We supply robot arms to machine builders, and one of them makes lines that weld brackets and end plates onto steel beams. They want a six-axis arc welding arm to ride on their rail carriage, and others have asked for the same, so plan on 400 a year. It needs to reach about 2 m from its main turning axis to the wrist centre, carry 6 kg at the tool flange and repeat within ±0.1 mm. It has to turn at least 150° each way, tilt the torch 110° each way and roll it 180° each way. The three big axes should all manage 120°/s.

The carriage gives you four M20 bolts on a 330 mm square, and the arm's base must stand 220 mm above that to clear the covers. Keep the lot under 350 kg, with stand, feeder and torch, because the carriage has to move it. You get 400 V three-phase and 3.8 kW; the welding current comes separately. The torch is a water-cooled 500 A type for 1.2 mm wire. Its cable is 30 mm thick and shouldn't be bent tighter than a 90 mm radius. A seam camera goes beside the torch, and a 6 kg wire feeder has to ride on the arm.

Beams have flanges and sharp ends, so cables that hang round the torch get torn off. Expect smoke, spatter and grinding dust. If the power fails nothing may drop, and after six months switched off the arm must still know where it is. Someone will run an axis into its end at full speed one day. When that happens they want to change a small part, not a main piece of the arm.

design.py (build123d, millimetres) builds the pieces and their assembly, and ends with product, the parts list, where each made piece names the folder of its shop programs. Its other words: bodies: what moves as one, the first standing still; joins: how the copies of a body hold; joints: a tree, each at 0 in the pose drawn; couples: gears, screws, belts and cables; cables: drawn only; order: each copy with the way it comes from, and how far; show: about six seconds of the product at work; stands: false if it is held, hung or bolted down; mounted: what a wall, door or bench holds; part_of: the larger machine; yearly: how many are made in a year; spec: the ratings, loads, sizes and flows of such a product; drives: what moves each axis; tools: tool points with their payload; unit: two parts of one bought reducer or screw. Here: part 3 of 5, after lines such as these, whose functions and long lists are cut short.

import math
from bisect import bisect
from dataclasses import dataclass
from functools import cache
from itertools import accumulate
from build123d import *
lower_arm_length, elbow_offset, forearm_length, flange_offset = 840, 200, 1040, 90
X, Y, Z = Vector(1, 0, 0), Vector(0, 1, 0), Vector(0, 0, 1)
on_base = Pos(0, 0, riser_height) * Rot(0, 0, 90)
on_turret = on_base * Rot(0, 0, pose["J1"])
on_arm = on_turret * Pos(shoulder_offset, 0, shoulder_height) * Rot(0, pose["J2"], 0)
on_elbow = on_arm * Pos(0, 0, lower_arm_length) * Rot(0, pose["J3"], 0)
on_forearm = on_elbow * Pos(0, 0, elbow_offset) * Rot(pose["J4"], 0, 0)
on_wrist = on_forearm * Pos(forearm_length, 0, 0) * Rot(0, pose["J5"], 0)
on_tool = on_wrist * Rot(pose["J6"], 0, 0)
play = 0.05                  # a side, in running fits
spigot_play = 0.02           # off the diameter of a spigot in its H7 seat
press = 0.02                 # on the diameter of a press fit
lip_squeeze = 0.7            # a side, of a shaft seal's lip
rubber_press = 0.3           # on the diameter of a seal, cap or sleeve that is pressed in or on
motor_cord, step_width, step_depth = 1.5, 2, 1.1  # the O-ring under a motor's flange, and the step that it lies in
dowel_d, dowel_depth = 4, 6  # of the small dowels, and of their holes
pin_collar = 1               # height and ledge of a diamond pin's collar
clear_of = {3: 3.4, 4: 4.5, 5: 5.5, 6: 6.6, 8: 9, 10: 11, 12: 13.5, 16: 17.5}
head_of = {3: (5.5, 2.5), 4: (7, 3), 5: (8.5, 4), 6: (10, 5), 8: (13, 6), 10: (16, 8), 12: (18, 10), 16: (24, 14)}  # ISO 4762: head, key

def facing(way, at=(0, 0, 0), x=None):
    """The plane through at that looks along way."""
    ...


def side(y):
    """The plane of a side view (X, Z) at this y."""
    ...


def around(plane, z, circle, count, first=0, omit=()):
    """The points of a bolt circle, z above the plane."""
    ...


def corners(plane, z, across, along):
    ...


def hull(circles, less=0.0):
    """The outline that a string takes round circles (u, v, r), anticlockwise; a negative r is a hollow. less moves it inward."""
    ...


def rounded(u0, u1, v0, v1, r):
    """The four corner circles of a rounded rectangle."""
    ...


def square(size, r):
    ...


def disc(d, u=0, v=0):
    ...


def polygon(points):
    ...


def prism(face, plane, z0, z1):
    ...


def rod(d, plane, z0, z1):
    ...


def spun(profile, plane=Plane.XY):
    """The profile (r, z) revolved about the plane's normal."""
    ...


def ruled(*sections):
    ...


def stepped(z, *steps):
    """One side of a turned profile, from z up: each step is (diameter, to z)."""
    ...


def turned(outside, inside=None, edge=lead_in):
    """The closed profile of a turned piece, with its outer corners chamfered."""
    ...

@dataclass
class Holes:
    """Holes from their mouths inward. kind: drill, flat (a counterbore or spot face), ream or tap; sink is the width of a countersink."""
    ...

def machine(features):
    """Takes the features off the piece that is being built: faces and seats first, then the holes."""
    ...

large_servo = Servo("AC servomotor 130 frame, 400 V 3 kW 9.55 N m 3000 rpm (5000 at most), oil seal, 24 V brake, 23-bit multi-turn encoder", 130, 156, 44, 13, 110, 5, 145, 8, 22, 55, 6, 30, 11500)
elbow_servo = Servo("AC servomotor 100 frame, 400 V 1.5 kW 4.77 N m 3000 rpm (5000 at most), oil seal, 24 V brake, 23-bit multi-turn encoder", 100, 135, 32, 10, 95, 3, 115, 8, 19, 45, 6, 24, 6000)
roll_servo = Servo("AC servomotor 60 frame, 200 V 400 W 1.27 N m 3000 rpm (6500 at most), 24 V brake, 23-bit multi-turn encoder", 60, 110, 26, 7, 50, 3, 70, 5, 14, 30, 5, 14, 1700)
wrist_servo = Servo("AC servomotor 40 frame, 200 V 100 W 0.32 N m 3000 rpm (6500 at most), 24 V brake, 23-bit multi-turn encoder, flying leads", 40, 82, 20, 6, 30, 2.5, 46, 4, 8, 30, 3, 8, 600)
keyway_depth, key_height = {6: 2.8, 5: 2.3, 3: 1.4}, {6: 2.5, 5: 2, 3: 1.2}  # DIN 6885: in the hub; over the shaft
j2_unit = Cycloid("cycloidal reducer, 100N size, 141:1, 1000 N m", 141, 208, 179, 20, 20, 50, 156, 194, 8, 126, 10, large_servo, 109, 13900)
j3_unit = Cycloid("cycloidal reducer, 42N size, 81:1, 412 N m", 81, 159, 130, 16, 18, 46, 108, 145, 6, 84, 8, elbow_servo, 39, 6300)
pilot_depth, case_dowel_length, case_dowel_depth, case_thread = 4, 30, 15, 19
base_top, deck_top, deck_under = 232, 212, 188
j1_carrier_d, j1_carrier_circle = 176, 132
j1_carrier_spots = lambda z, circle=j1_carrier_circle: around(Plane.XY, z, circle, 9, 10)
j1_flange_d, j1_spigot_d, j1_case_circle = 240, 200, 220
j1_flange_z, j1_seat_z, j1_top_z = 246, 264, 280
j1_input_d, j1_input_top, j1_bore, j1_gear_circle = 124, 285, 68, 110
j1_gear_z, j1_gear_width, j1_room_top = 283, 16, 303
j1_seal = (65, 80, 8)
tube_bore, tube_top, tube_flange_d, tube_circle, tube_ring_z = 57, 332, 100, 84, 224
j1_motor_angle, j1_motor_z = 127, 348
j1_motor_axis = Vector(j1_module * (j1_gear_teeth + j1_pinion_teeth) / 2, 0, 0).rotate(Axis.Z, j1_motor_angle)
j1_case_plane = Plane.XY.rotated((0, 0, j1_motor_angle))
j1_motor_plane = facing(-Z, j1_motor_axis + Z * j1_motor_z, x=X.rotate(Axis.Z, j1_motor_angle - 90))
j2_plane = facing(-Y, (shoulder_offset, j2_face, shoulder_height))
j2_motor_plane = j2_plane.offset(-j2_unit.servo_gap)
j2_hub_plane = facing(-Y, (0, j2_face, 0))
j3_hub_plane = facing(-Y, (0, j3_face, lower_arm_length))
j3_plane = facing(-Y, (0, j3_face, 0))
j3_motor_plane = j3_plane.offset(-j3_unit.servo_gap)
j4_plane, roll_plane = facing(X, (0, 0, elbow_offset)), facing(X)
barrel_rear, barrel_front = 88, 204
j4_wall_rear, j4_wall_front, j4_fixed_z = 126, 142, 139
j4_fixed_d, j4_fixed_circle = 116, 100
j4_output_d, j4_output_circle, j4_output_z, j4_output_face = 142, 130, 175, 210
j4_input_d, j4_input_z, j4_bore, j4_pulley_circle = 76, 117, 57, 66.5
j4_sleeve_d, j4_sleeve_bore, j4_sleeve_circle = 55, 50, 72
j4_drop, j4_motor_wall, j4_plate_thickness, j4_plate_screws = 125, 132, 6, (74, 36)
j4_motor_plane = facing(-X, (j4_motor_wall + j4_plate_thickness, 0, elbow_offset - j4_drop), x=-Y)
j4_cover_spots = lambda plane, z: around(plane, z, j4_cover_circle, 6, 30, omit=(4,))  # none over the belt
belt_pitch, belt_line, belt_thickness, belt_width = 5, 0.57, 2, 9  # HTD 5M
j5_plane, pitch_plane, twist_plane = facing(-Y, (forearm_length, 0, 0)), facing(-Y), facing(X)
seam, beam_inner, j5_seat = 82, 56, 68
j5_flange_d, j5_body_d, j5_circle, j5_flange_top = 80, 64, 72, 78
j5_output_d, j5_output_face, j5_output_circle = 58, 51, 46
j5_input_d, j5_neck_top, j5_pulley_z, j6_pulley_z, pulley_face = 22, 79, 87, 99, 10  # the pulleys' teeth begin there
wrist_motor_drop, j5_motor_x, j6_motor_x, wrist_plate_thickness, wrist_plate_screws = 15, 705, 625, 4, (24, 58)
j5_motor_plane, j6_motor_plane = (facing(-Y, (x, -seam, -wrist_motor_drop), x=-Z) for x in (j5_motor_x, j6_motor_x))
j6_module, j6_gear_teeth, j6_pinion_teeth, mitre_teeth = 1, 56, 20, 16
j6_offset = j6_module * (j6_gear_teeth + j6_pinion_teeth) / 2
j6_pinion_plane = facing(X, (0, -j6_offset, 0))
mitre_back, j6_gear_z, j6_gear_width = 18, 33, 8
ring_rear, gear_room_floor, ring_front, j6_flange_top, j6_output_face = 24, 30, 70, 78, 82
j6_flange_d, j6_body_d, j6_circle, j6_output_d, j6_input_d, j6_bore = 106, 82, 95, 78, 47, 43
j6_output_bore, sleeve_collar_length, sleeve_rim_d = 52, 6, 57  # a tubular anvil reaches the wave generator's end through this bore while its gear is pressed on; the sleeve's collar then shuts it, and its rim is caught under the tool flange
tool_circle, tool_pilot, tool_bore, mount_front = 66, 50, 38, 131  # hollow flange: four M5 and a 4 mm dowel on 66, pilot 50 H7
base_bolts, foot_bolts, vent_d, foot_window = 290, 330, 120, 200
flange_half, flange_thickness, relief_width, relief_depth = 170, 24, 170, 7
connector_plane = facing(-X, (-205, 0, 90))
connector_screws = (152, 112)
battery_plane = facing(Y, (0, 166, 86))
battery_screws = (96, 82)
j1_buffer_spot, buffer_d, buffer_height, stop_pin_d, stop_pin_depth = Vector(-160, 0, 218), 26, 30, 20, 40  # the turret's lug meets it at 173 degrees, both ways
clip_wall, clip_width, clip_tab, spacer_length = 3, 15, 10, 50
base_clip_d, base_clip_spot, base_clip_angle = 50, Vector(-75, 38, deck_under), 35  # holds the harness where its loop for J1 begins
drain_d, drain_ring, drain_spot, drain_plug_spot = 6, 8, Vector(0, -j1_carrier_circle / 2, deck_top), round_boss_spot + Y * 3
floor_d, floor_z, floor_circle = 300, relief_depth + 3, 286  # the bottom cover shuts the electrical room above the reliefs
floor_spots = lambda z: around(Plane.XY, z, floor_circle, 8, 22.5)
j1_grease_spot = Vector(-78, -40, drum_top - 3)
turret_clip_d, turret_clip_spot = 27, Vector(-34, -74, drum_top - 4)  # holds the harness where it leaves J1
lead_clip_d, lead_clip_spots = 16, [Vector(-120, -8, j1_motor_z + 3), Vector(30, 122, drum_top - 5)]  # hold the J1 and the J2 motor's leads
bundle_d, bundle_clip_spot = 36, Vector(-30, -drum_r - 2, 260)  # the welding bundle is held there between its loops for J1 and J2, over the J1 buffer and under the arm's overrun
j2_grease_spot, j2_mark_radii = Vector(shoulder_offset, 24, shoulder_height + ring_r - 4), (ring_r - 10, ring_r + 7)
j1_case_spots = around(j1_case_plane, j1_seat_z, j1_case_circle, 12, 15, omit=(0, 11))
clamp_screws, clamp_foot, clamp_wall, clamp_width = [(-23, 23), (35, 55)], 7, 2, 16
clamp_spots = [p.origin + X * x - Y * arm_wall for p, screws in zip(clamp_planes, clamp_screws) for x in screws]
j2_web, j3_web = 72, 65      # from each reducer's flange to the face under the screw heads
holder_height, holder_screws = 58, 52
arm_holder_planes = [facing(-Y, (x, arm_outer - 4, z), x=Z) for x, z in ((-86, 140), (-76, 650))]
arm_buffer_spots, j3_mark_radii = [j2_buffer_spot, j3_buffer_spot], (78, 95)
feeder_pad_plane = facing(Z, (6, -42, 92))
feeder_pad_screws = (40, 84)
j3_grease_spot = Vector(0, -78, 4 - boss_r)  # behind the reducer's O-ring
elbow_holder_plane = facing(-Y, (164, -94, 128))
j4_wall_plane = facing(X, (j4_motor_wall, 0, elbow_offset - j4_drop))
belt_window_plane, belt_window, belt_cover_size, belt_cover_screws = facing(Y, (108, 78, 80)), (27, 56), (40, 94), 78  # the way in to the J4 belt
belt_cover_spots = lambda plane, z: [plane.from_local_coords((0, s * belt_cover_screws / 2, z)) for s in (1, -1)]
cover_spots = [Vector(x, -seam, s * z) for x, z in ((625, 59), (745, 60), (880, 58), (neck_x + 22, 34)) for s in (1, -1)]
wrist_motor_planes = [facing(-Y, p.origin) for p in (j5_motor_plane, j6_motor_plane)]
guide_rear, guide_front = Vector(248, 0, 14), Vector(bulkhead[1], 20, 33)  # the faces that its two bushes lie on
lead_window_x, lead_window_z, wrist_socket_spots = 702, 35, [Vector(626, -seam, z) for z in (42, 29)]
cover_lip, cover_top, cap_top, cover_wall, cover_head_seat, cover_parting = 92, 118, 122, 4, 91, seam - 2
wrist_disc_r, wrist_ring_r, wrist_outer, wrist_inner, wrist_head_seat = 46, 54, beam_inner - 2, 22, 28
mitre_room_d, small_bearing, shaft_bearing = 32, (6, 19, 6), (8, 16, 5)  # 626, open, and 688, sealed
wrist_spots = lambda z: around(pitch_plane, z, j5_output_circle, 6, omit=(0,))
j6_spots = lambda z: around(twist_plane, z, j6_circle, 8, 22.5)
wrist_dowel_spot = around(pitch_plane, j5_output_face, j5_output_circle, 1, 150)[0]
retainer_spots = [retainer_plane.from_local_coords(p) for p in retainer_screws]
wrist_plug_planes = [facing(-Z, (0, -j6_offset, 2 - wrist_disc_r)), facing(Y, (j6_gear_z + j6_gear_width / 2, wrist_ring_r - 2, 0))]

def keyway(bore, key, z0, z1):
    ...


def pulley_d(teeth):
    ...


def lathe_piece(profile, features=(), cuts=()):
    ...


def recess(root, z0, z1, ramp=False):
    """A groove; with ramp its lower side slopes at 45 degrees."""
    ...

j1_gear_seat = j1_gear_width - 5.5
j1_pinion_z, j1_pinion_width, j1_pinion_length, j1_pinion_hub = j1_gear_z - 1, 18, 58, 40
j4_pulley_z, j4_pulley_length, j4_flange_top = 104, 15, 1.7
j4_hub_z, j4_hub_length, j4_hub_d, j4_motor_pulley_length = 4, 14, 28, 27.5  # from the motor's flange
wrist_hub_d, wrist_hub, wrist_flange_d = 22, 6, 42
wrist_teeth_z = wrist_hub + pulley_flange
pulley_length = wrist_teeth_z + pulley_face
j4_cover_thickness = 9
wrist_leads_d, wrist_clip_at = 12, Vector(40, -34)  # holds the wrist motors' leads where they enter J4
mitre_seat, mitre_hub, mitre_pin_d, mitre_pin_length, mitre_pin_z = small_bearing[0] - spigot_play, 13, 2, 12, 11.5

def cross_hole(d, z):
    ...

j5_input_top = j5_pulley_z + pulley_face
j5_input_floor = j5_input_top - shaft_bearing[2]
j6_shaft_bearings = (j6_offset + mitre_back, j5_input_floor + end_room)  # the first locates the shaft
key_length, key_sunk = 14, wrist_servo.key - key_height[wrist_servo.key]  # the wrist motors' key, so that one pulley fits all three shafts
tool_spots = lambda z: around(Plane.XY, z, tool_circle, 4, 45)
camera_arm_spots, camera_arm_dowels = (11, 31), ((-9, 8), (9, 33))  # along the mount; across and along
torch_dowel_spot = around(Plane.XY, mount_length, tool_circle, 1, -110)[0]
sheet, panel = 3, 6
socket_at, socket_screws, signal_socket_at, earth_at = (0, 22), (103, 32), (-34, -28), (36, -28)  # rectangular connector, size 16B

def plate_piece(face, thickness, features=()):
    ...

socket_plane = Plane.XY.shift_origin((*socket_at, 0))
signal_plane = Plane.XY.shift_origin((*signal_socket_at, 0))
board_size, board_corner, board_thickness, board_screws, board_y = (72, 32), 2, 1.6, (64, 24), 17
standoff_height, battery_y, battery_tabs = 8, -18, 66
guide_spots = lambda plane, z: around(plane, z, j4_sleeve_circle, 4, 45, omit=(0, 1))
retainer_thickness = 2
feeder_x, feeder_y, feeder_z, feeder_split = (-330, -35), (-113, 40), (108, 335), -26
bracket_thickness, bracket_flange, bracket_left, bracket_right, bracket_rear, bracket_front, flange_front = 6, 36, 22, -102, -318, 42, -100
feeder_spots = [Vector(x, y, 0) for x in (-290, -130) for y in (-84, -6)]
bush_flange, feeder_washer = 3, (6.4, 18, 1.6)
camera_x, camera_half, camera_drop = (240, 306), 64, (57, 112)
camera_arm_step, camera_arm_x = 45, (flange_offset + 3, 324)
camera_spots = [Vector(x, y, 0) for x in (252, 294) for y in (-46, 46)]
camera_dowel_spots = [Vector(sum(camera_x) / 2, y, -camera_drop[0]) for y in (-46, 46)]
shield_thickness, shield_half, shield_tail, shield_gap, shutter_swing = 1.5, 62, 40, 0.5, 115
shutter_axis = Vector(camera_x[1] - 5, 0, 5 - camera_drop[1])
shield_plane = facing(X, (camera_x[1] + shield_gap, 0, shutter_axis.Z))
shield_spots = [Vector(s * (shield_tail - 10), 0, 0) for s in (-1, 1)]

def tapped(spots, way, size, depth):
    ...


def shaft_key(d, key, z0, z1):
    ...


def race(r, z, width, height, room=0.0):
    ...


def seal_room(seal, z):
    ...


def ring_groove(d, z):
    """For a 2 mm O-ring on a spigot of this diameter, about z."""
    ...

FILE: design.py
def make_cycloid_input(u):
    """The input gear, whose sleeve takes the motor's keyed shaft."""
    m, start = u.servo, u.servo.spigot_height + 2 - u.servo_gap
    end = m.shaft_length + 1 - u.servo_gap
    profile = turned(stepped(start, (m.shaft + 14, u.length - 20 + play), (m.shaft + 22, u.length - 10 - play)))
    return lathe_piece(profile, (), [rod(m.shaft, Plane.XY, start, end), keyway(m.shaft, m.key, start, end)])


j1_bearings = [(j1_carrier_d / 2, z, 12, 11) for z in (j1_flange_z + 1, j1_top_z - 14)]
j1_lip = (j1_carrier_d / 2 + 3, j1_flange_z - 8, 6, 6)
j1_case_holes = [Holes("flange", "drill", around(j1_case_plane, j1_seat_z, j1_case_circle, 12, 15, omit=(0, 11)), Z, clear_of[10], j1_seat_z - j1_flange_z, through=True)]
j1_carrier_holes = [tapped(j1_carrier_spots(deck_top), -Z, 12, 24)]
j1_input_holes = [tapped(around(Plane.XY, j1_input_top, j1_gear_circle, 6), Z, 5, 10)]


def make_j1_case():
    low = j1_flange_z - 8
    profile = turned(stepped(low, (j1_spigot_d - 2, j1_flange_z), (j1_flange_d, j1_seat_z), (j1_spigot_d - spigot_play, j1_top_z)), stepped(low, (j1_carrier_d + 1, j1_top_z)))
    return lathe_piece(profile, j1_case_holes, [[*(race(*b) for b in j1_bearings), race(*j1_lip), ring_groove(j1_spigot_d, j1_seat_z + 7)]])


def make_j1_carrier():
    profile = turned(stepped(deck_top, (j1_carrier_d - spigot_play, j1_top_z)), stepped(deck_top, (j1_seal[0] + 0.2, 244), (90.1, 250), (98.1, 260), (90.1, 269), (j1_input_d + 1, j1_top_z)))
    outlet = [rod(drain_d, Plane(drain_spot), 0, 40), rod(drain_d - 1, facing(Y, drain_spot + Z * 35), 0, 25)]  # the grease's way past the crankshafts
    return lathe_piece(profile, j1_carrier_holes, [[race(*b, play) for b in j1_bearings], *outlet])


def make_j1_input():
    return lathe_piece(turned(stepped(245, (90, 250 + play), (98, 260 - play), (90, 270), (j1_input_d - spigot_play, j1_input_top)), stepped(245, (j1_bore, j1_input_top))), j1_input_holes)


j4_bearing = (54, 184, 14, 14)
j4_output_seal, j4_output_seal_z = (2 * j4_bearing[0], 118, 5), j4_output_z + 1
j4_input_seal, j4_input_seal_z = (j4_input_d, 86, 5), (j4_fixed_z + 1, 192)
j4_fixed_holes = [tapped(around(Plane.XY, j4_fixed_z, j4_fixed_circle, 8, 22.5), -Z, 6, 14)]
j4_output_holes = [Holes("flange", "drill", around(Plane.XY, j4_output_face, j4_output_circle, 12, 15), Z, clear_of[5], j4_output_face - j4_output_z, through=True),
                   tapped(around(Plane.XY, j4_output_face, j4_sleeve_circle, 4, 45), Z, 4, 8)]
j4_input_holes = [tapped(around(Plane.XY, j4_input_z, j4_pulley_circle, 6), -Z, 4, 10)]


def make_j4_circular_spline():
    profile = turned(stepped(j4_fixed_z, (j4_fixed_d - spigot_play, j4_output_z - 1), (j4_output_seal[0], 198)), stepped(j4_fixed_z, (j4_input_d + 0.1, 156), (94.1, 172), (j4_input_d + 0.1, 198)))
    return lathe_piece(profile, j4_fixed_holes, [race(*j4_bearing), *(seal_room(j4_input_seal, z) for z in j4_input_seal_z)])


def make_j4_flexspline():
    profile = turned(stepped(j4_output_z, (j4_output_d - spigot_play, j4_output_face)), stepped(j4_output_z, (j4_output_seal[0] + 1, 199), (j4_sleeve_d + 0.2, j4_output_face)))
    return lathe_piece(profile, j4_output_holes, [race(*j4_bearing, play), seal_room(j4_output_seal, j4_output_seal_z)])


def make_j4_wave_generator():
    return lathe_piece(turned(stepped(j4_input_z, (j4_input_d - spigot_play, 156 + play), (94, 172 - play), (j4_input_d, 198)), stepped(j4_input_z, (j4_bore, 198))), j4_input_holes)


j5_bearing = (27, 61.5, 6, 6)
j5_output_seal, j5_output_seal_z = (2 * j5_bearing[0], 61, 4), beam_inner + 1
j5_input_seal, j5_input_seal_z = (j5_input_d, 30, 4), j5_neck_top - 4
j5_fixed_holes = [Holes("flange", "drill", around(Plane.XY, j5_flange_top, j5_circle, 8, 22.5), Z, clear_of[3], j5_flange_top - j5_seat, through=True)]
j5_output_holes = [tapped(around(Plane.XY, j5_output_face, j5_output_circle, 6, omit=(0,)), -Z, 5, 9),
                   Holes("dowel", "ream", [pitch_plane.to_local_coords(wrist_dowel_spot)], -Z, dowel_d, dowel_depth + 1, through=True)]


def make_j5_circular_spline():
    profile = turned(stepped(beam_inner + 1, (j5_body_d - spigot_play, j5_seat), (j5_flange_d, j5_flange_top), (50, j5_neck_top)),
                     stepped(beam_inner + 1, (j5_output_seal[0] + 1, 68.5), (j5_input_d + 0.1, 70), (42.1, 74), (j5_input_d + 0.1, j5_neck_top)), 0.3)
    return lathe_piece(profile, j5_fixed_holes, [race(*j5_bearing), seal_room(j5_output_seal, j5_output_seal_z), seal_room(j5_input_seal, j5_input_seal_z)])


def make_j5_flexspline():
    low = j6_shaft_bearings[0]
    profile = turned(stepped(j5_output_face, (j5_output_d - spigot_play, beam_inner), (j5_output_seal[0], 68)), stepped(j5_output_face, (21, low - 1), (shaft_bearing[1] + spigot_play, low + shaft_bearing[2]), (13, 68)), 0.3)
    return lathe_piece(profile, j5_output_holes, [race(*j5_bearing, play)])


def make_j5_wave_generator():
    profile = turned(stepped(68.5, (j5_input_d, 70 + play), (42, 74 - play), (j5_input_d - 0.01, j5_input_top)), stepped(68.5, (13, j5_input_floor), (shaft_bearing[1] + spigot_play, j5_input_top)), 0.3)
    with BuildPart() as generator:
        revolve(Plane.XZ * polygon(profile), Axis.Z)
        add(shaft_key(j5_input_d, wrist_servo.key, j5_neck_top + 1, j5_input_floor))
    return generator.part


j6_bearing = (36, 66, 5, 7)
j6_output_seal, j6_output_seal_z = (76, 84, 4), j6_flange_top - 4
j6_head_seat = j6_flange_top - 3.2
j6_fixed_holes = [Holes("counterbores", "flat", around(Plane.XY, j6_flange_top, j6_circle, 8, 22.5), Z, 6.5, j6_flange_top - j6_head_seat),
                  Holes("flange", "drill", around(Plane.XY, j6_head_seat, j6_circle, 8, 22.5), Z, clear_of[3], j6_head_seat - ring_front, through=True)]
j6_output_holes = [tapped(around(Plane.XY, j6_output_face, tool_circle, 8, 22.5), Z, 4, 7.5)]


def make_j6_circular_spline():
    profile = turned(stepped(44, (j6_body_d - spigot_play, ring_front), (j6_flange_d, j6_flange_top)),
                     stepped(44, (j6_input_d + 4.1, 52), (64.1, 60), (j6_input_d + 4.1, 62), (2 * j6_bearing[0] + 1, 73.2), (j6_output_seal[0] + 1, j6_flange_top)), 0.3)
    return lathe_piece(profile, j6_fixed_holes, [race(*j6_bearing), seal_room(j6_output_seal, j6_output_seal_z)])


def make_j6_flexspline():
    profile = turned(stepped(62.5, (2 * j6_bearing[0], 73.7), (j6_output_seal[0], j6_flange_top + 0.5), (j6_output_d - spigot_play, j6_output_face)),
                     stepped(62.5, (j6_output_bore, j6_output_face - step_width), (j6_output_bore + 2 * step_depth, j6_output_face)), 0.3)
    return lathe_piece(profile, j6_output_holes, [race(*j6_bearing, play)])

def make_j6_wave_generator():
    return lathe_piece(turned(stepped(j6_gear_z, (j6_input_d + 2 * press, j6_gear_z + j6_gear_width), (j6_input_d + 4, 52 + play), (64, 60 - play), (j6_input_d + 4, 62)), stepped(j6_gear_z, (j6_bore, 62)), 0.3))


def make_mitre_gear():
    """A stock mitre gear, module 1; the apex of its cone is the origin."""
    r, face = mitre_teeth / 2, 0.68
    half = lambda rise: math.pi / 4 - 0.07 - rise * math.tan(math.radians(20)) * (1 if rise > 0 else 0.5)
    heel = [(r + rise / math.sqrt(2), s * half(rise), r - rise / math.sqrt(2)) for s, rises in ((1, (-1.3, 0, 0.9)), (-1, (0.9, 0, -1.3))) for rise in rises]
    tooth = Solid.make_loft([Wire.make_polygon([Vector(p) * f for p in heel]) for f in (face, 1)], ruled=True)
    root = (r - 0.85, r + 0.85)
    with BuildPart() as gear:
        revolve(Plane.XZ * polygon([(3, root[1] * face), (root[0] * face, root[1] * face), root, (mitre_hub / 2, root[1] + 0.65), (mitre_hub / 2, 14), (4, 14), (4, mitre_back), (3, mitre_back)]), Axis.Z)
        add([Rot(0, 0, 360 * k / mitre_teeth) * tooth for k in range(mitre_teeth)])
        machine([cross_hole(mitre_hub, mitre_pin_z)])
    return gear.part


def make_belt(teeth, motor_teeth, centres):
    """From a motor's pulley at the origin to the driven one on +X; its teeth are left off."""
    pulleys = [(0, 0, pulley_d(motor_teeth) / 2), (centres, 0, pulley_d(teeth) / 2)]
    return plate_piece(hull(pulleys, -belt_thickness) - hull(pulleys), belt_width)


# ---------------------------------------------------------------- bought: small standard parts
def hex_socket(key, z0, z1):
    return prism(polygon([Vector(key / math.sqrt(3), 0).rotate(Axis.Z, a) for a in range(0, 360, 60)]), Plane.XY, z0, z1)


@cache
def make_screw(standard, size, length):
    head, key = head_of[size]
    shank = [(0, -length), (size * 0.39, -length), (size / 2, size * 0.11 - length), (size / 2, 0)]
    if standard == "ISO4026":
        return lathe_piece([*shank, (0, 0)], (), [hex_socket(size / 2, -size * 0.39, 0)])
    if standard == "ISO10642":
        return lathe_piece([*shank[:-1], (size / 2, -size * 0.62), (size * 1.12, 0), (0, 0)], (), [hex_socket(size * 0.62, -size * 0.44, 0)])
    if standard == "ISO7380":
        return lathe_piece([*shank, (size * 0.95, 0), (size * 0.95, size * 0.08), (size * 0.86, size * 0.22), (size * 0.39, size * 0.55), (0, size * 0.55)], (), [hex_socket(size * 0.62, size * 0.2, size)])
    return lathe_piece([*shank, (head / 2, 0), (head / 2, size * 0.9), (head * 0.45, size), (0, size)], (), [hex_socket(key, size * 0.45, size)])


def make_ring(bore, outside, height, edge=0.2):
    return lathe_piece(turned(stepped(0, (outside, height)), stepped(0, (bore, height)), edge))


def make_inner_ring(bore, outside, width):
    return make_ring(bore, bore + 0.32 * (outside - bore), width)


def make_outer_ring(bore, outside, width):
    return make_ring(bore + 0.32 * (outside - bore) + 2 * play, outside, width, 0.3)


def make_lip_seal(bore, outside, width):
    outside += rubber_press
    r, lip = bore / 2, [(bore / 2 + 1.5, width - 1), (bore / 2 + 0.2, width - 1), (bore / 2 - lip_squeeze, width - 2), (bore / 2 + 0.3, 1.5)]
    return lathe_piece([(r + 0.3, 0), (outside / 2, 0), (outside / 2, width), (outside / 2 - 1.5, width), (outside / 2 - 1.5, 1.5), (r + 1.8, 1.5), *lip])


def make_o_ring(bore, cord=2):
    with BuildPart() as ring:
        Torus(bore / 2 + cord / 2, cord / 2)
    return ring.part


def make_dowel(d, length):
    return lathe_piece(turned(stepped(0, (d, length)), edge=d / 10))


def make_diamond_pin(d, length, shank):
    """Its shank, p6, is pressed into an H7 hole, up to the collar. Its head slides, bears on two lands only, and gives along X, the way to the round dowel or spigot."""
    diamond = polygon([(d * 0.35, 0), (d / 8, d / 2), (-d / 8, d / 2), (-d * 0.35, 0), (-d / 8, -d / 2), (d / 8, -d / 2)])
    collar_top = shank - 2 * play
    outside = stepped(0, (d + press, collar_top - pin_collar), (d + 1.6 * pin_collar, collar_top), (0.9 * d, shank + d / 5), (d - press, length))
    return lathe_piece(turned(outside, edge=d / 10), (), [prism(disc(2 * d) - diamond, Plane.XY, shank + d / 5, length)])


def make_spring_pin(d, length):
    return make_ring(0.55 * d, d + 0.05, length, d / 20)


def make_grease_plug(d, thread):
    return lathe_piece(turned(stepped(-thread, (d, 0), (d + 4, 3))), (), [hex_socket(d / 2, -2, 3)])


def make_key():
    return plate_piece(hull([(s * (key_length - wrist_servo.key) / 2, 0, wrist_servo.key / 2) for s in (-1, 1)]), wrist_servo.key)


def make_rubber_bush(bore, hole, way=Z):
    """Its flange lies on z = 0; its bore gives, and takes the way of what it holds."""
    return lathe_piece(turned(stepped(-7, (hole + 0.8, 0), (hole + 4, 2))), (), [rod(bore, facing(way), -12, 6)])


def make_sealing_cap():
    return lathe_piece(turned(stepped(0, (mitre_room_d + rubber_press, 4))), (), [rod(mitre_room_d - 4, Plane.XY, 0, 2.5)])


def make_buffer():
    return make_ring(stop_pin_d - rubber_press, buffer_d, buffer_height, 1)


def make_nut(size):
    with BuildPart() as nut:
        add(hex_socket(head_of[size][0], 0, round(0.87 * size, 1)))
        add(rod(size, Plane.XY, 0, size), mode=Mode.SUBTRACT)
    return nut.part


def make_insulating_bush():
    return lathe_piece(turned(stepped(-bracket_thickness + 0.2, (clear_of[8] - 0.4, 0), (feeder_washer[1], bush_flange)), stepped(-bracket_thickness + 0.2, (6.2, bush_flange)), 0.2))


# ---------------------------------------------------------------- bought: plugs, battery, conduit holders
def block(x, y, z, r=2):
    return prism(hull(rounded(*x, *y, r)), Plane.XY, *z)


def make_power_socket():
    with BuildPart() as socket:
        add([block((-56.5, 56.5), (-21.5, 21.5), (0, 4), 4), block((-46, 46), (-20, 20), (4, 26), 4), block((-41, 41), (-16, 16), (-22, 0))])
        add([block((x - 5, x + 5), (-25, 25), (12, 26)) for x in (-32, 32)])  # locking levers
        add(block((-38, 38), (-14, 14), (14, 26)), mode=Mode.SUBTRACT)
        machine([Holes("flange", "drill", corners(Plane.XY, 4, *socket_screws), Z, clear_of[4], 4, through=True)])
    return socket.part


def make_power_plug():
    with BuildPart() as plug:
        add(ruled(*(Plane.XY.offset(z) * hull(rounded(-x, x, -20, 20, 5)) for z, x in ((26, 46), (70, 44), (92, 24)))))
        add([block((-38, 38), (-14 - press / 2, 14 + press / 2), (14, 26)), spun(turned(stepped(92, (30, 98), (34, 110), (28, 122)), edge=1))])
    return plug.part


def make_encoder_socket():
    with BuildPart() as socket:
        add([block((-17, 17), (-17, 17), (0, 3), 3), rod(25, Plane.XY, -14, 18)])
        add(rod(20, Plane.XY, 6, 18), mode=Mode.SUBTRACT)
        machine([Holes("flange", "drill", corners(Plane.XY, 3, 26, 26), Z, clear_of[3], 3, through=True)])
    return socket.part


def make_encoder_plug():
    """Its coupling nut screws onto the socket, M25 x 1.5."""
    return lathe_piece(turned(stepped(8, (29, 34), (24, 56), (18, 66)), edge=1), (), [race(11.2, 8, 2.6, 10)])


def make_earth_lug():
    with BuildPart() as lug:
        extrude(hull([(0, 0, 6), (-14, 0, 2.5)]) - disc(6.4), 1, dir=Z)
        add(rod(5, facing(X, (0, 0, 3)), -16, -9))
    return lug.part


def clip_centre(d):
    """Where the bundle lies, from the foot of the clip's screw hole."""
    return Vector(0, -d / 2 - clip_wall - clip_tab, d / 2 + clip_wall)


def make_harness_clip(d):
    """A rubber-lined clip, DIN 3016; the bundle runs along X."""
    axis = facing(X, clip_centre(d))
    with BuildPart() as clip:
        add([rod(d + 2 * clip_wall, axis, -clip_width / 2, clip_width / 2), block((-7, 7), (axis.origin.Y + 2, 7), (0, clip_wall))])
        add([rod(d, axis, -clip_width, clip_width), rod(clear_of[6], Plane.XY, 0, clip_wall)], mode=Mode.SUBTRACT)
    return clip.part


clamp_centre = Z * (bundle_d / 2 + clamp_wall)
clamp_holes = [[tapped([X * x for x in screws], -Z, 5, clamp_foot)] for screws in clamp_screws]


def make_bundle_clamp(k):
    """A rubber-lined clamp on a tapped foot; the bundle runs along Y."""
    axis = facing(Y, clamp_centre)
    with BuildPart() as clamp:
        add([rod(bundle_d + 2 * clamp_wall - 0.2, axis, -clamp_width / 2 + 0.5, clamp_width / 2 - 0.5), block((min(*clamp_screws[k], 0) - 7, clamp_screws[k][1] + 7), (-clamp_width / 2, clamp_width / 2), (0, clamp_foot))])
        add(rod(bundle_d, axis, -clamp_width, clamp_width), mode=Mode.SUBTRACT)
        machine(clamp_holes[k])
    return clamp.part


wrist_socket_x, wrist_plug_end, wrist_socket_height = (-8, 18), 40, 10


def make_wrist_socket():
    with BuildPart() as socket:
        add(block(wrist_socket_x, (-6, 6), (0, wrist_socket_height), 1))
        add(block((wrist_socket_x[1] - 8, wrist_plug_end), (-4.5, 4.5), (1.5, wrist_socket_height - 1.5), 1), mode=Mode.SUBTRACT)
        add(rod(clear_of[3], Plane.XY, 0, wrist_socket_height), mode=Mode.SUBTRACT)
    return socket.part


def make_wrist_plug():
    with BuildPart() as plug:
        add(block((wrist_socket_x[1], wrist_plug_end), (-6, 6), (0.5, wrist_socket_height - 0.5), 1))
        add(block((wrist_socket_x[1] - 7.5, wrist_socket_x[1] + 2), (-4.5 - press / 2, 4.5 + press / 2), (1.5, wrist_socket_height - 1.5), 1))
    return plug.part


cell_d, cell_length, clip_strip = 26.2, 50, 0.8  # IEC size C
cell_plane = facing(X, (0, 0, clip_strip + cell_d / 2))


def make_battery_clip():
    """Spring strip; its jaws stand a little closer than the cell is wide."""
    jaws = cell_plane.shift_origin(cell_plane.origin - Z * 0.2)
    with BuildPart() as clip:
        add([rod(cell_d - 0.4 + 2 * clip_strip, jaws, x - 4, x + 4) for x in (-14, 14)])
        add([rod(cell_d - 0.4, jaws, -20, 20), block((-24, 24), (-12, 12), (jaws.origin.Z, 40)), block((-24, 24), (-12, 12), (-3, 0.2))], mode=Mode.SUBTRACT)
        add(block((-38, 38), (-5, 5), (0, clip_strip)))
        machine([Holes("tabs", "drill", [Vector(s * battery_tabs / 2, 0, clip_strip) for s in (1, -1)], Z, clear_of[3], clip_strip, through=True)])
    return clip.part


def make_battery():
    with BuildPart() as cell:
        add(spun(turned(stepped(-cell_length / 2, (cell_d, cell_length / 2 - 1.5), (7, cell_length / 2))), cell_plane))
    return cell.part


battery_socket_x, battery_socket_floor = (29, 17), 1  # along the board: the cell's socket, and the free one for the next cell


def make_battery_socket():
    with BuildPart() as socket:
        add(block((-2.9, 2.9), (-3.75, 3.75), (0, 7), 0.5))
        add(block((-2.2, 2.2), (-3.1, 3.1), (battery_socket_floor, 8), 0.5), mode=Mode.SUBTRACT)
    return socket.part


conduit_d, holder_d, holder_foot = 42, 82, 8


def make_conduit_holder():
    """Its foot lies on z = 0, the conduit runs along X."""
    axis = facing(X, (0, 0, holder_height))
    with BuildPart() as holder:
        add([block((-36, 36), (-14, 14), (0, holder_foot), 5), block((-16, 16), (-14, 14), (0, 24), 3), spun(turned(stepped(-17, (holder_d - 16, -11), (holder_d, 11), (holder_d - 16, 17)), edge=2), axis)])
        add(block((-11, 11), (-47, 47), (holder_height - 9, holder_height + 9), 3))  # hinge and latch
        add(rod(conduit_d + 1, axis, -20, 20), mode=Mode.SUBTRACT)
        machine([Holes("foot", "drill", [Vector(s * holder_screws / 2, 0, holder_foot) for s in (1, -1)], Z, clear_of[6], holder_foot, through=True)])
    return holder.part


def make_holder_catch():
    with BuildPart() as catch:
        add(block((-7, 7), (47, 52), (holder_height - 14, holder_height + 14)))
    return catch.part


# ---------------------------------------------------------------- bought: wire feeder, in the elbow's frame
feeder_floor, feeder_wall = 10, 2.5
gas_valve_at = Vector(-265, -50, feeder_z[0] + feeder_floor)
inner_spots = [*(Vector(x, 14, feeder_z[0]) for x in (-230, -95)), *(gas_valve_at + Vector(x, 0, -feeder_floor) for x in (-9, 9))]  # of the drive, then the valve
lid_spots = [Vector(x, feeder_y[0], feeder_z[0] + 13) for x in (-290, -75)]
feeder_holes = [tapped([p + Z * feeder_z[0] for p in feeder_spots], -Z, 6, feeder_floor), tapped([p + Y * feeder_wall for p in lid_spots], -Y, 4, 12),
                Holes("counterbores", "flat", inner_spots, -Z, 8, 5), Holes("floor", "drill", inner_spots, -Z, clear_of[4], feeder_floor, through=True)]
feeder_drive_holes = [tapped([p + Z * feeder_floor for p in inner_spots[:2]], -Z, 4, 10)]
gas_valve_holes = [tapped([p + Z * feeder_floor - gas_valve_at for p in inner_spots[2:]], -Z, 4, 10)]
wire_plane = facing(X, (0, 0, elbow_offset))


def feeder_shell(y0, y1, wall=0.0, bevel=0, back_bevel=0):
    outline = lambda ends, top: hull(rounded(feeder_x[0] + ends, feeder_x[1] - ends, feeder_z[0], feeder_z[1] - top, 8), wall)
    return ruled(*([side(y0) * outline(8, bevel)] if bevel else []), side(y0 + bevel) * outline(0, 0),
                 side(y1 - back_bevel) * outline(0, 0), *([side(y1) * outline(0, back_bevel)] if back_bevel else []))


def make_feeder_case():
    with BuildPart() as case:
        add(feeder_shell(feeder_split, feeder_y[1], back_bevel=14))
        add(feeder_shell(feeder_split - 1, feeder_y[1] - feeder_wall, feeder_wall, back_bevel=13), mode=Mode.SUBTRACT)
        add(block((feeder_x[0] + 14, feeder_x[1] - 14), (feeder_y[0] + 14, feeder_y[1] - 1), (feeder_z[0], feeder_z[0] + feeder_floor), 4))
        add([rod(22, wire_plane, feeder_x[0] - 26, feeder_x[0] + 1), rod(28, facing(X, (0, 10, 146)), feeder_x[0] - 22, feeder_x[0] + 1)])  # wire inlet; current, gas and control inlet
        add([rod(50, wire_plane, feeder_x[1] - 1, feeder_x[1] + 14), *(rod(14, facing(X, (0, y, 140)), feeder_x[1] - 1, feeder_x[1] + 20) for y in (-12, 16))])  # torch socket; water couplings
        add(prism(hull(square(51, 4)), wire_plane, feeder_x[1] - 1, feeder_x[1] + 4))  # the socket's flange
        add([spun(turned(stepped(-1, (d, 16), (d - 6, length)), edge=1), facing(-X, (feeder_x[0], -14, z))) for d, length, z in ((20, 48, 176), (14, 30, 126))])  # control plug; gas nipple
        add(spun(turned(stepped(-1, (22, 3), (15, 7)), edge=1), facing(Y, (-70, feeder_y[1], 292))))  # the button that inches the wire
        add([block((p.X - 8, p.X + 8), (p.Y + feeder_wall, p.Y + 22), (p.Z - 6, p.Z + 6)) for p in lid_spots])
        machine(feeder_holes)
    return case.part


def make_feeder_lid():
    with BuildPart() as lid:
        add(feeder_shell(feeder_y[0], feeder_split, bevel=32))
        add(feeder_shell(feeder_y[0] + feeder_wall, feeder_split + 1, feeder_wall, 32), mode=Mode.SUBTRACT)
        add(block((feeder_x[0] + 14, feeder_x[1] - 14), (feeder_y[0] + 14, 0), (feeder_z[0] - 1, feeder_z[0] + feeder_floor), 4), mode=Mode.SUBTRACT)
        louvres = [(x, z) for x in (-268, -183, -98) for z in (142, 162, 256, 276)]
        add([ruled(side(feeder_y[0] + 1) * hull(rounded(x - 30, x + 30, z, z + 11, 3)), side(feeder_y[0] - 3) * hull(rounded(x - 26, x + 26, z, z + 4, 1.5))) for x, z in louvres])
        add([prism(hull(rounded(x - 26, x + 26, z - 4, z - 0.5, 1.5)), side(feeder_y[0]), -4, 1) for x, z in louvres], mode=Mode.SUBTRACT)
        latch = block((-15, 15), (-16, 12), (0, 5), 3) + rod(8, facing(X, (0, 0, 6)), -14, 14)
        add(prism(hull(rounded(-80, -32, 238, 290, 2)), facing(X), feeder_x[1] - 1, feeder_x[1] + 0.8))  # rating plate
        add([Pos(x, feeder_split, feeder_z[1]) * latch for x in (-262, -104)])
        machine([Holes("screw holes", "drill", lid_spots, -Y, clear_of[4], feeder_wall, through=True)])
    return lid.part


def make_feeder_drive():
    """Motor, gearbox, encoder and the plate with its four rolls."""
    with BuildPart() as drive:
        add([block((-250, -75), (8, 20), (feeder_z[0] + feeder_floor, 262), 4), rod(10, wire_plane, feeder_x[0] + feeder_wall, feeder_x[1] - feeder_wall)])
        add([rod(38, facing(-Y, (x, 9, elbow_offset + z)), 0, 22) for x in (-190, -130) for z in (-20, 20)])
        add([rod(70, facing(X, (0, -8, 290)), -260, -120), rod(44, facing(X, (0, -8, 290)), -290, -260), block((-125, -70), (-30, 30), (236, 322), 6)])
        machine(feeder_drive_holes)
    return drive.part


def make_gas_valve():
    with BuildPart() as valve:
        add([block((-15, 15), (-12, 12), (0, 22)), rod(26, Plane.XY, 22, 52)])
        machine(gas_valve_holes)
    return valve.part


# ---------------------------------------------------------------- bought: torch (along Z from the wrist centre) and camera
sensor_flange, sensor_front, boot_front, nut_front, nose_d, neck_d = mount_front + 8, 199, 276, 312, 36, 24
neck_lean, neck_bend, neck_straight, neck_radius = 6, 22, 232, 70
neck_start = Vector(0, 0, nut_front + 2)
sensor_socket_plane, sensor_socket_length = facing(X, (40, 0, 168)), 12


def make_collision_sensor():
    profile = turned(stepped(mount_front - 2.8, (tool_pilot - spigot_play, mount_front), (86, sensor_flange), (80, sensor_front), (46, boot_front), (nose_d, boot_front + 20)),
                     stepped(mount_front - 2.8, (34, 170), (12, boot_front + 4), (neck_d + 0.1, boot_front + 20)), 1)
    with BuildPart() as sensor:
        revolve(Plane.XZ * polygon(profile), Axis.Z)
        add([rod(12, sensor_socket_plane, -2, 3), rod(9, sensor_socket_plane, 3, sensor_socket_length)])  # the switch's M8 socket, with its plug
        machine([Holes("counterbores", "flat", tool_spots(sensor_front), Z, 10, sensor_front - sensor_flange),
                 Holes("flange", "drill", tool_spots(sensor_flange), Z, clear_of[5], sensor_flange - mount_front, through=True),
                 Holes("dowel", "ream", [torch_dowel_spot + Z * flange_offset], -Z, dowel_d, 5, through=True)])
    return sensor.part


def make_torch_boot():
    return lathe_piece([(23 - rubber_press, sensor_front), (37, sensor_front), (37, sensor_front + 12), (30, sensor_front + 30), (29, boot_front - 2), (27, boot_front), (23 - rubber_press, boot_front)])


def make_neck_nut():
    profile = turned(stepped(boot_front, (56, nut_front)), stepped(boot_front, (nose_d, boot_front + 26), (neck_d + 1, nut_front)), 2)
    return lathe_piece(profile, (), [[rod(9, Plane(p), boot_front + 10, nut_front) for p in around(Plane.XY, 0, 61, 10)]])


def neck_path():
    """The neck's centre line: it leans out a little, and the bend brings the wire back onto J6's axis."""
    lean = Z.rotate(Axis.X, -neck_lean)
    first = Edge.make_tangent_arc(neck_start, Z, neck_start + Z.rotate(Axis.X, -neck_lean / 2) * 12)
    straight = Edge.make_line(first @ 1, first @ 1 + lean * neck_straight)
    bend = Edge.make_tangent_arc(straight @ 1, lean, straight @ 1 + lean.rotate(Axis.X, neck_bend / 2) * 2 * neck_radius * math.sin(math.radians(neck_bend / 2)))
    return Wire([Edge.make_line((0, 0, boot_front + 4), neck_start), first, straight, bend])


nozzle_plane = facing(neck_path() % 1, neck_path() @ 1, x=X)
nozzle_length, collar_z, nozzle_z = 72, 6, 16  # the insulator's collar lies between the neck and the nozzle


def make_torch_neck():
    with BuildPart() as neck:
        sweep(Plane.XY.offset(boot_front + 4) * (disc(neck_d) - disc(8)), neck_path())
        add([race(13, boot_front + 20, 6, 6), spun([(4, 0), (13, 0), (13, collar_z), (8, collar_z), (8, 22), (4, 22)], nozzle_plane)])
    return neck.part


def make_gas_diffuser():
    return lathe_piece([(1, 13), (4, 13), (4, 22), (8, 22), (8, 36), (6, 46), (3, 46), (3, 38), (1, 38)], (), [rod(2, facing(X, (0, 0, 30)), -9, 9)])


def make_contact_tip():
    return lathe_piece([(0.7, 38), (3, 38), (3, 46), (4, 46), (4, 62), (2.5, nozzle_length - 2), (0.7, nozzle_length - 2)])


def make_nozzle_insulator():
    return lathe_piece([(8, collar_z), (13, collar_z), (13, nozzle_z), (10, nozzle_z), (10, nozzle_z + 10), (8.5, nozzle_z + 10), (8.5, 21), (8, 21)])


def make_gas_nozzle():
    return lathe_piece([(10, nozzle_z), (13, nozzle_z), (13, 50), (9.5, nozzle_length), (8, nozzle_length), (11, 50), (11, nozzle_z + 10), (10, nozzle_z + 10)], (), [recess(25, 32, 34)])


camera_holes = [tapped([p - Z * camera_drop[0] for p in camera_spots], Z, 5, 10), Holes("dowels", "ream", camera_dowel_spots, Z, dowel_d, dowel_depth, through=True)]
shutter_plane, shutter_d, shutter_half = facing(Y, shutter_axis), 6, 54
shutter_holes = [tapped([shield_plane.from_local_coords(p) for p in shield_spots], X, 4, 8)]
camera_socket_spots = [Vector(camera_x[0] - 18, y, -88) for y in (22, -22)]  # data and power; air


def make_seam_camera():
    with BuildPart() as camera:
        outline = rounded(-camera_half, camera_half, -camera_drop[1], -camera_drop[0], 4)
        add(prism(hull(outline), facing(X), *camera_x))
        add([prism(hull(outline, -1) - hull(outline, 0.5), facing(X), x, x + 1) for x in (camera_x[0] + 4, camera_x[1] - 5)], mode=Mode.SUBTRACT)  # the seams of its back and front
        add([prism(hull(rounded(-17, 17, -7, 7, 2)), facing(Y * s, (sum(camera_x) / 2, s * camera_half, -84)), -0.6, 1) for s in (1, -1)], mode=Mode.SUBTRACT)  # recesses of its side plates
        add([rod(d, facing(-Z, (camera_x[1] - 14, y, -camera_drop[1])), -2.5, 1) for d, y in ((4, -56), (3, -26), (3, -18), (4, 56))], mode=Mode.SUBTRACT)  # sunk screws
        add([rod(24, facing(X, (0, y, -84)), camera_x[1] - 3, camera_x[1]) for y in (-38, 38)], mode=Mode.SUBTRACT)  # windows of laser and lens
        add([spun(turned(stepped(0, (10, 12), (14, 19))), facing(X, p)) for p in camera_socket_spots])
        add([prism(hull(rounded(-9.5, 12, -9.5, 12, 2)), shutter_plane, -shield_tail - 0.5, shield_tail + 0.5), rod(shutter_d + 2 * play, shutter_plane, -shutter_half - play, shutter_half + play)], mode=Mode.SUBTRACT)
        machine(camera_holes)
    return camera.part


def make_shutter_shaft():
    """The camera's air turns it."""
    with BuildPart() as shaft:
        add([rod(shutter_d, shutter_plane, -shutter_half, shutter_half), prism(hull(rounded(-4.5, shield_plane.origin.X - shutter_axis.X, -4.5, 4.5, 0.5)), shutter_plane, -shield_tail, shield_tail)])
        machine(shutter_holes)
    return shaft.part


# ---------------------------------------------------------------- where the copies lie
def at(frame, plane):
    return frame * plane.location


def seats(frame, spots, way):
    return [frame * facing(way, p).location for p in spots]


def spun_by(plane, degrees):
    return Plane(plane.location * Rot(0, 0, degrees))


def flipped(plane, z):
    """The plane z higher, looking back, with the same X."""
    return Plane(plane.offset(z).origin, x_dir=plane.x_dir, z_dir=-plane.z_dir)


def set_screw(frame, plane, z, r):
    return [at(frame, plane) * facing(X, (r, 0, z)).location]


j1_outward = X.rotate(Axis.Z, j1_motor_angle)
j1_rotor_plane = facing(-Z, j1_motor_plane.origin, x=j1_outward)
j1_pinion_plane = facing(Z, j1_motor_axis + Z * j1_pinion_z, x=j1_outward)
j4_hub_plane = j4_motor_plane.offset(j4_hub_z)
j4_plate_plane = facing(X, j4_wall_plane.origin)
j5_motor_pulley_plane, j6_motor_pulley_plane = flipped(j5_motor_plane, j5_pulley_z + pulley_length - seam), j6_motor_plane.offset(j6_pulley_z - wrist_teeth_z - seam)
j5_pulley_plane, j6_pulley_plane = j5_plane.offset(j5_pulley_z - wrist_teeth_z), flipped(pitch_plane, j6_pulley_z + pulley_length)
mitre_phase = 180 / mitre_teeth
j6_pinion_turned = spun_by(j6_pinion_plane, mitre_phase)
mitre_places = [at(on_wrist, p) for p in (pitch_plane.offset(j6_offset), j6_pinion_turned)]
mitre_pin_places = [at(place, facing(X, (-mitre_pin_length / 2, 0, mitre_pin_z))) for place in mitre_places]
j6_input_plane = spun_by(twist_plane, (180 / j6_pinion_teeth - mitre_phase) * j6_pinion_teeth / j6_gear_teeth)
board_place = on_base * battery_plane.location * Pos(0, board_y, sheet - standoff_height) * Rot(0, 180, 0)
holders = [at(on_arm, p) for p in arm_holder_planes] + [at(on_elbow, elbow_holder_plane)]
on_connector, on_battery_cover, on_torch = at(on_base, connector_plane), at(on_base, battery_plane), at(on_tool, twist_plane)
battery_place = on_battery_cover * Pos(0, battery_y, 0) * Rot(0, 180, 0)
battery_socket_places = seats(on_battery_cover, [Vector(x, board_y, sheet - standoff_height - board_thickness) for x in battery_socket_x], -Z)
base_clip_plane, turret_clip_plane = facing(-Z, base_clip_spot, x=-X.rotate(Axis.Z, base_clip_angle)), facing(Z, turret_clip_spot, x=Vector(-0.6, -0.8, 0))
lead_clip_planes = [facing(Z, p, x=x) for p, x in zip(lead_clip_spots, (Vector(-0.8, 0.6, 0), -Y))]
wrist_clip_plane = facing(-X, j4_plane.offset(barrel_rear - j4_cover_thickness).from_local_coords(wrist_clip_at), x=Z.rotate(Axis.X, 30))
bundle_clip_plane = facing(-Y, bundle_clip_spot, x=-X)
clip_places = [at(on_base, base_clip_plane), *(at(on_turret, p) for p in (turret_clip_plane, *lead_clip_planes)), at(on_elbow, wrist_clip_plane)]
j1_stop_place, stop_places = on_base * Pos(j1_buffer_spot), seats(on_arm, arm_buffer_spots, Y)
wrist_socket_planes = [facing(-Y, p) for p in wrist_socket_spots]
wrist_plugs = [at(on_wrist, p) for p in wrist_plug_planes]
earth_place = on_connector * Pos(*earth_at) * Rot(180, 0, 0)
bracket_z = feeder_pad_plane.origin.Z


def wrist_belt(motor, z):
    """The plane of a wrist belt, and the distance between its pulleys."""
    span = Vector(forearm_length - motor.origin.X, 0, wrist_motor_drop)
    return facing(-Y, motor.offset(z - seam + (pulley_face - belt_width) / 2).origin, x=span.normalized()), span.length


j5_belt, j6_belt = wrist_belt(j5_motor_plane, j5_pulley_z), wrist_belt(j6_motor_plane, j6_pulley_z)
cap, button, sunk, grub = "ISO4762", "ISO7380", "ISO10642", "ISO4026"
key_top = lambda d, key: d / 2 + key_height[key]


def motor_screws(frame, plane, m):
    return seats(frame, around(plane, -m.flange, m.circle, 4, 45), -plane.z_dir)


def case_screws(frame, plane, u):
    return seats(frame, u.case_spots(plane, u.thick), plane.z_dir)


def case_dowel(frame, plane, u):
    spot, = u.dowel_spots(plane, 0)
    return at(frame, facing(plane.z_dir, spot, x=spot - plane.origin).offset(-case_dowel_depth)) * make_diamond_pin(u.case_screw, case_dowel_length, case_dowel_depth)


def output_screws(plane, u, web):
    return seats(on_arm, u.output_spots(plane, web), plane.z_dir)


def holder_seats(places):
    return [place * Pos(s * holder_screws / 2, 0, holder_foot) for place in places for s in (1, -1)]


# name: standard, size, length, body, places. Cap screws are class 12.9; all screws go in with threadlocker
# In aluminium they are tightened as class 8.8 (M3 1.2, M4 2.9, M5 5.7, M6 10, M8 24 N m); the feeder's insulated screws to 4 N m
# The J3 case screws have 17 mm of thread, and take the full 15.6 N m: friction holds 2300 N m, more than the 2060 of an emergency stop
screws = {
    "Base bolt": (cap, 16, 45, "base", seats(on_base, corners(Plane.XY, flange_thickness + 3, base_bolts, base_bolts), Z)),
    "J1 carrier screw": (cap, 12, 45, "base", seats(on_base, j1_carrier_spots(deck_under), -Z)),
    "Cable tube screw": (cap, 5, 12, "base", seats(on_base, around(Plane.XY, deck_under - 5, tube_circle, 4, 45), -Z)),
    "Base clip screw": (cap, 6, 60, "base", [clip_places[0] * Pos(0, 0, spacer_length + clip_wall)]),
    "Bottom cover screw": (button, 5, 10, "base", seats(on_base, floor_spots(floor_z - sheet), -Z)),
    "Connector plate screw": (cap, 5, 16, "base", seats(on_connector, corners(Plane.XY, panel, *connector_screws), Z)),
    "Power socket screw": (cap, 4, 10, "base", seats(on_connector, corners(socket_plane, panel + 4, *socket_screws), Z)),
    "Encoder socket screw": (cap, 3, 8, "base", seats(on_connector, corners(signal_plane, panel + 3, 26, 26), Z)),
    "Earth screw": (cap, 6, 16, "base", seats(on_connector, [Vector(*earth_at, panel + 1.6)], Z)),
    "Battery cover screw": (button, 4, 10, "base", seats(on_battery_cover, corners(Plane.XY, sheet, *battery_screws), Z)),
    "Board screw": (cap, 3, 8, "base", seats(board_place, corners(Plane.XY, board_thickness, *board_screws), Z)),
    "Battery screw": (cap, 3, 4, "base", seats(on_battery_cover, [Vector(s * battery_tabs / 2, battery_y, -clip_strip) for s in (1, -1)], -Z)),
    "J1 case screw": (cap, 10, 35, "turret", seats(on_turret, [p - Z * (j1_seat_z - j1_flange_z) for p in j1_case_spots], -Z)),
    "Turret clip screw": (cap, 6, 60, "turret", [clip_places[1] * Pos(0, 0, spacer_length + clip_wall)]),
    "Lead clip screw": (cap, 6, 60, "turret", [place * Pos(0, 0, spacer_length + clip_wall) for place in clip_places[2:4]]),
    "Bundle clip screw": (cap, 6, 12, "turret", [at(on_turret, bundle_clip_plane.offset(clip_wall))]),
    "J1 gear screw": (cap, 5, 16, "J1 gear", seats(on_turret, around(j1_case_plane, j1_gear_z + j1_gear_seat, j1_gear_circle, 6), Z)),
    "J1 set screw": (grub, 6, 8, "J1 rotor", set_screw(on_turret, j1_pinion_plane, 44, key_top(large_servo.shaft, large_servo.key) + 8)),
    "J1 motor screw": (cap, 8, 30, "turret", motor_screws(on_turret, j1_motor_plane, large_servo)),
    "J2 motor screw": (cap, 8, 30, "turret", motor_screws(on_turret, j2_motor_plane, large_servo)),
    "J2 case screw": (cap, 8, 35, "turret", case_screws(on_turret, j2_plane, j2_unit)),
    "J2 output screw": (cap, 10, 40, "lower arm", output_screws(j2_hub_plane, j2_unit, j2_web)),
    "J3 output screw": (cap, 8, 35, "lower arm", output_screws(j3_hub_plane, j3_unit, j3_web)),
    "Arm holder screw": (cap, 6, 16, "lower arm", holder_seats(holders[:2])),
    "Bundle clamp screw": (button, 5, 12, "lower arm", seats(on_arm, clamp_spots, -Y)),
    "J3 case screw": (cap, 6, 35, "elbow", case_screws(on_elbow, j3_plane, j3_unit)),
    "J3 motor screw": (cap, 8, 22, "elbow", motor_screws(on_elbow, j3_motor_plane, elbow_servo)),
    "Elbow holder screw": (cap, 6, 20, "elbow", holder_seats(holders[2:])),
    "J4 reducer screw": (cap, 6, 25, "elbow", seats(on_elbow, around(j4_plane, j4_wall_rear, j4_fixed_circle, 8, 22.5), -X)),
    "J4 motor screw": (cap, 5, 12, "elbow", motor_screws(on_elbow, j4_motor_plane, roll_servo)),

    "J4 plate screw": (cap, 5, 16, "elbow", seats(on_elbow, corners(j4_plate_plane, j4_plate_thickness, *j4_plate_screws), X)),
    "J4 cover screw": (cap, 5, 12, "elbow", seats(on_elbow, j4_cover_spots(j4_plane, barrel_rear + 5 - j4_cover_thickness), -X)),
    "Belt cover screw": (button, 4, 10, "elbow", seats(on_elbow, belt_cover_spots(belt_window_plane, sheet), Y)),
    "Wrist lead clip screw": (cap, 6, 60, "elbow", [clip_places[4] * Pos(0, 0, spacer_length + clip_wall)]),
    "J4 pulley screw": (cap, 4, 20, "J4 input", seats(on_elbow, around(j4_plane, j4_pulley_z, j4_pulley_circle, 6), -X)),
    "J4 set screw": (grub, 4, 5, "J4 rotor", set_screw(on_elbow, j4_hub_plane, 7, key_top(roll_servo.shaft, roll_servo.key) + 5)),
    "Bracket screw": (cap, 8, 16, "elbow", seats(on_elbow, corners(feeder_pad_plane, bracket_thickness, *feeder_pad_screws), Z)),
    "Feeder floor screw": (cap, 4, 12, "elbow", seats(on_elbow, [p + Z * 5 for p in inner_spots], -Z)),
    "Feeder lid screw": (button, 4, 10, "elbow", seats(on_elbow, lid_spots, -Y)),
    "Feeder screw": (cap, 6, 30, "elbow", seats(on_elbow, [p + Z * (bracket_z - bush_flange - feeder_washer[2]) for p in feeder_spots], -Z)),
    "J4 output screw": (cap, 5, 45, "forearm", seats(on_forearm, around(roll_plane, j4_output_z, j4_output_circle, 12, 15), -X)),
    "J4 sleeve screw": (cap, 4, 10, "forearm", seats(on_forearm, around(roll_plane, j4_output_face + 5, j4_sleeve_circle, 4, 45, omit=(2, 3)), X)),
    "Guide plate screw": (cap, 4, 45, "forearm", seats(on_forearm, guide_spots(roll_plane, guide_rear.X), X)),
    "Wrist socket screw": (cap, 3, 16, "forearm", [at(on_forearm, p.offset(wrist_socket_height)) for p in wrist_socket_planes]),
    "J5 reducer screw": (cap, 3, 16, "forearm", seats(on_forearm, around(j5_plane, j5_flange_top, j5_circle, 8, 22.5), -Y)),
    "J5 motor screw": (sunk, 4, 10, "forearm", seats(on_forearm, around(j5_motor_plane, wrist_plate_thickness, wrist_servo.circle, 4, 45), -Y)),
    "J6 motor screw": (sunk, 4, 10, "forearm", seats(on_forearm, around(j6_motor_plane, wrist_plate_thickness, wrist_servo.circle, 4, 45), -Y)),
    "Motor plate screw": (button, 4, 10, "forearm", seats(on_forearm, [s for p in wrist_motor_planes for s in corners(p, wrist_plate_thickness, *wrist_plate_screws)], -Y)),
    "Side cover screw": (cap, 4, 16, "forearm", seats(on_forearm, [p - Y * (cover_head_seat - seam) for p in cover_spots], -Y)),
    "J5 motor set screw": (grub, 3, 5, "J5 rotor", set_screw(on_forearm, j5_motor_pulley_plane, wrist_hub / 2, key_top(wrist_servo.shaft, wrist_servo.key) + 5)),
    "J6 motor set screw": (grub, 3, 5, "J6 rotor", set_screw(on_forearm, j6_motor_pulley_plane, wrist_hub / 2, key_top(wrist_servo.shaft, wrist_servo.key) + 5)),
    "J5 pulley set screw": (grub, 3, 8, "J5 input", set_screw(on_forearm, j5_pulley_plane, wrist_hub / 2, key_top(j5_input_d, wrist_servo.key) + 8)),
    "J6 pulley set screw": (grub, 3, 5, "J6 shaft", set_screw(on_wrist, j6_pulley_plane, wrist_hub / 2, key_top(shaft_bearing[0], wrist_servo.key) + 5)),
    "Retainer screw": (cap, 3, 8, "wrist", seats(on_wrist, [p + X * retainer_thickness for p in retainer_spots], X)),
    "Wrist screw": (cap, 5, 30, "wrist", seats(on_wrist, wrist_spots(wrist_head_seat), Y)),
    "J6 reducer screw": (cap, 3, 12, "wrist", seats(on_wrist, j6_spots(j6_head_seat), X)),
    "Tool flange screw": (cap, 4, 10, "tool", seats(on_torch, around(Plane.XY, flange_offset - 4.4, tool_circle, 8, 22.5), Z)),
    "Torch screw": (cap, 5, 55, "tool", seats(on_torch, tool_spots(sensor_flange), Z)),
    "Camera arm screw": (cap, 5, 30, "tool", seats(on_tool, [Vector(flange_offset + x, 0, -camera_drop[0]) for x in camera_arm_spots], -Z)),
    "Camera screw": (cap, 5, 20, "tool", seats(on_tool, [p - Z * camera_arm_step for p in camera_spots], Z)),
    "Shield screw": (button, 4, 8, "shutter", seats(on_tool, [shield_plane.offset(shield_thickness).from_local_coords(p) for p in shield_spots], X))}
grease_plugs = [*seats(on_base, [drain_plug_spot], -Y), *seats(on_turret, [j1_grease_spot, j2_grease_spot], Z),
                at(on_arm, j2_hub_plane.offset(j2_web)), at(on_arm, j3_hub_plane.offset(j3_web)), *seats(on_elbow, [j3_grease_spot], -Z)]


def screwed(name):
    standard, size, length, _, places = screws[name]
    return [place * make_screw(standard, size, length) for place in places]
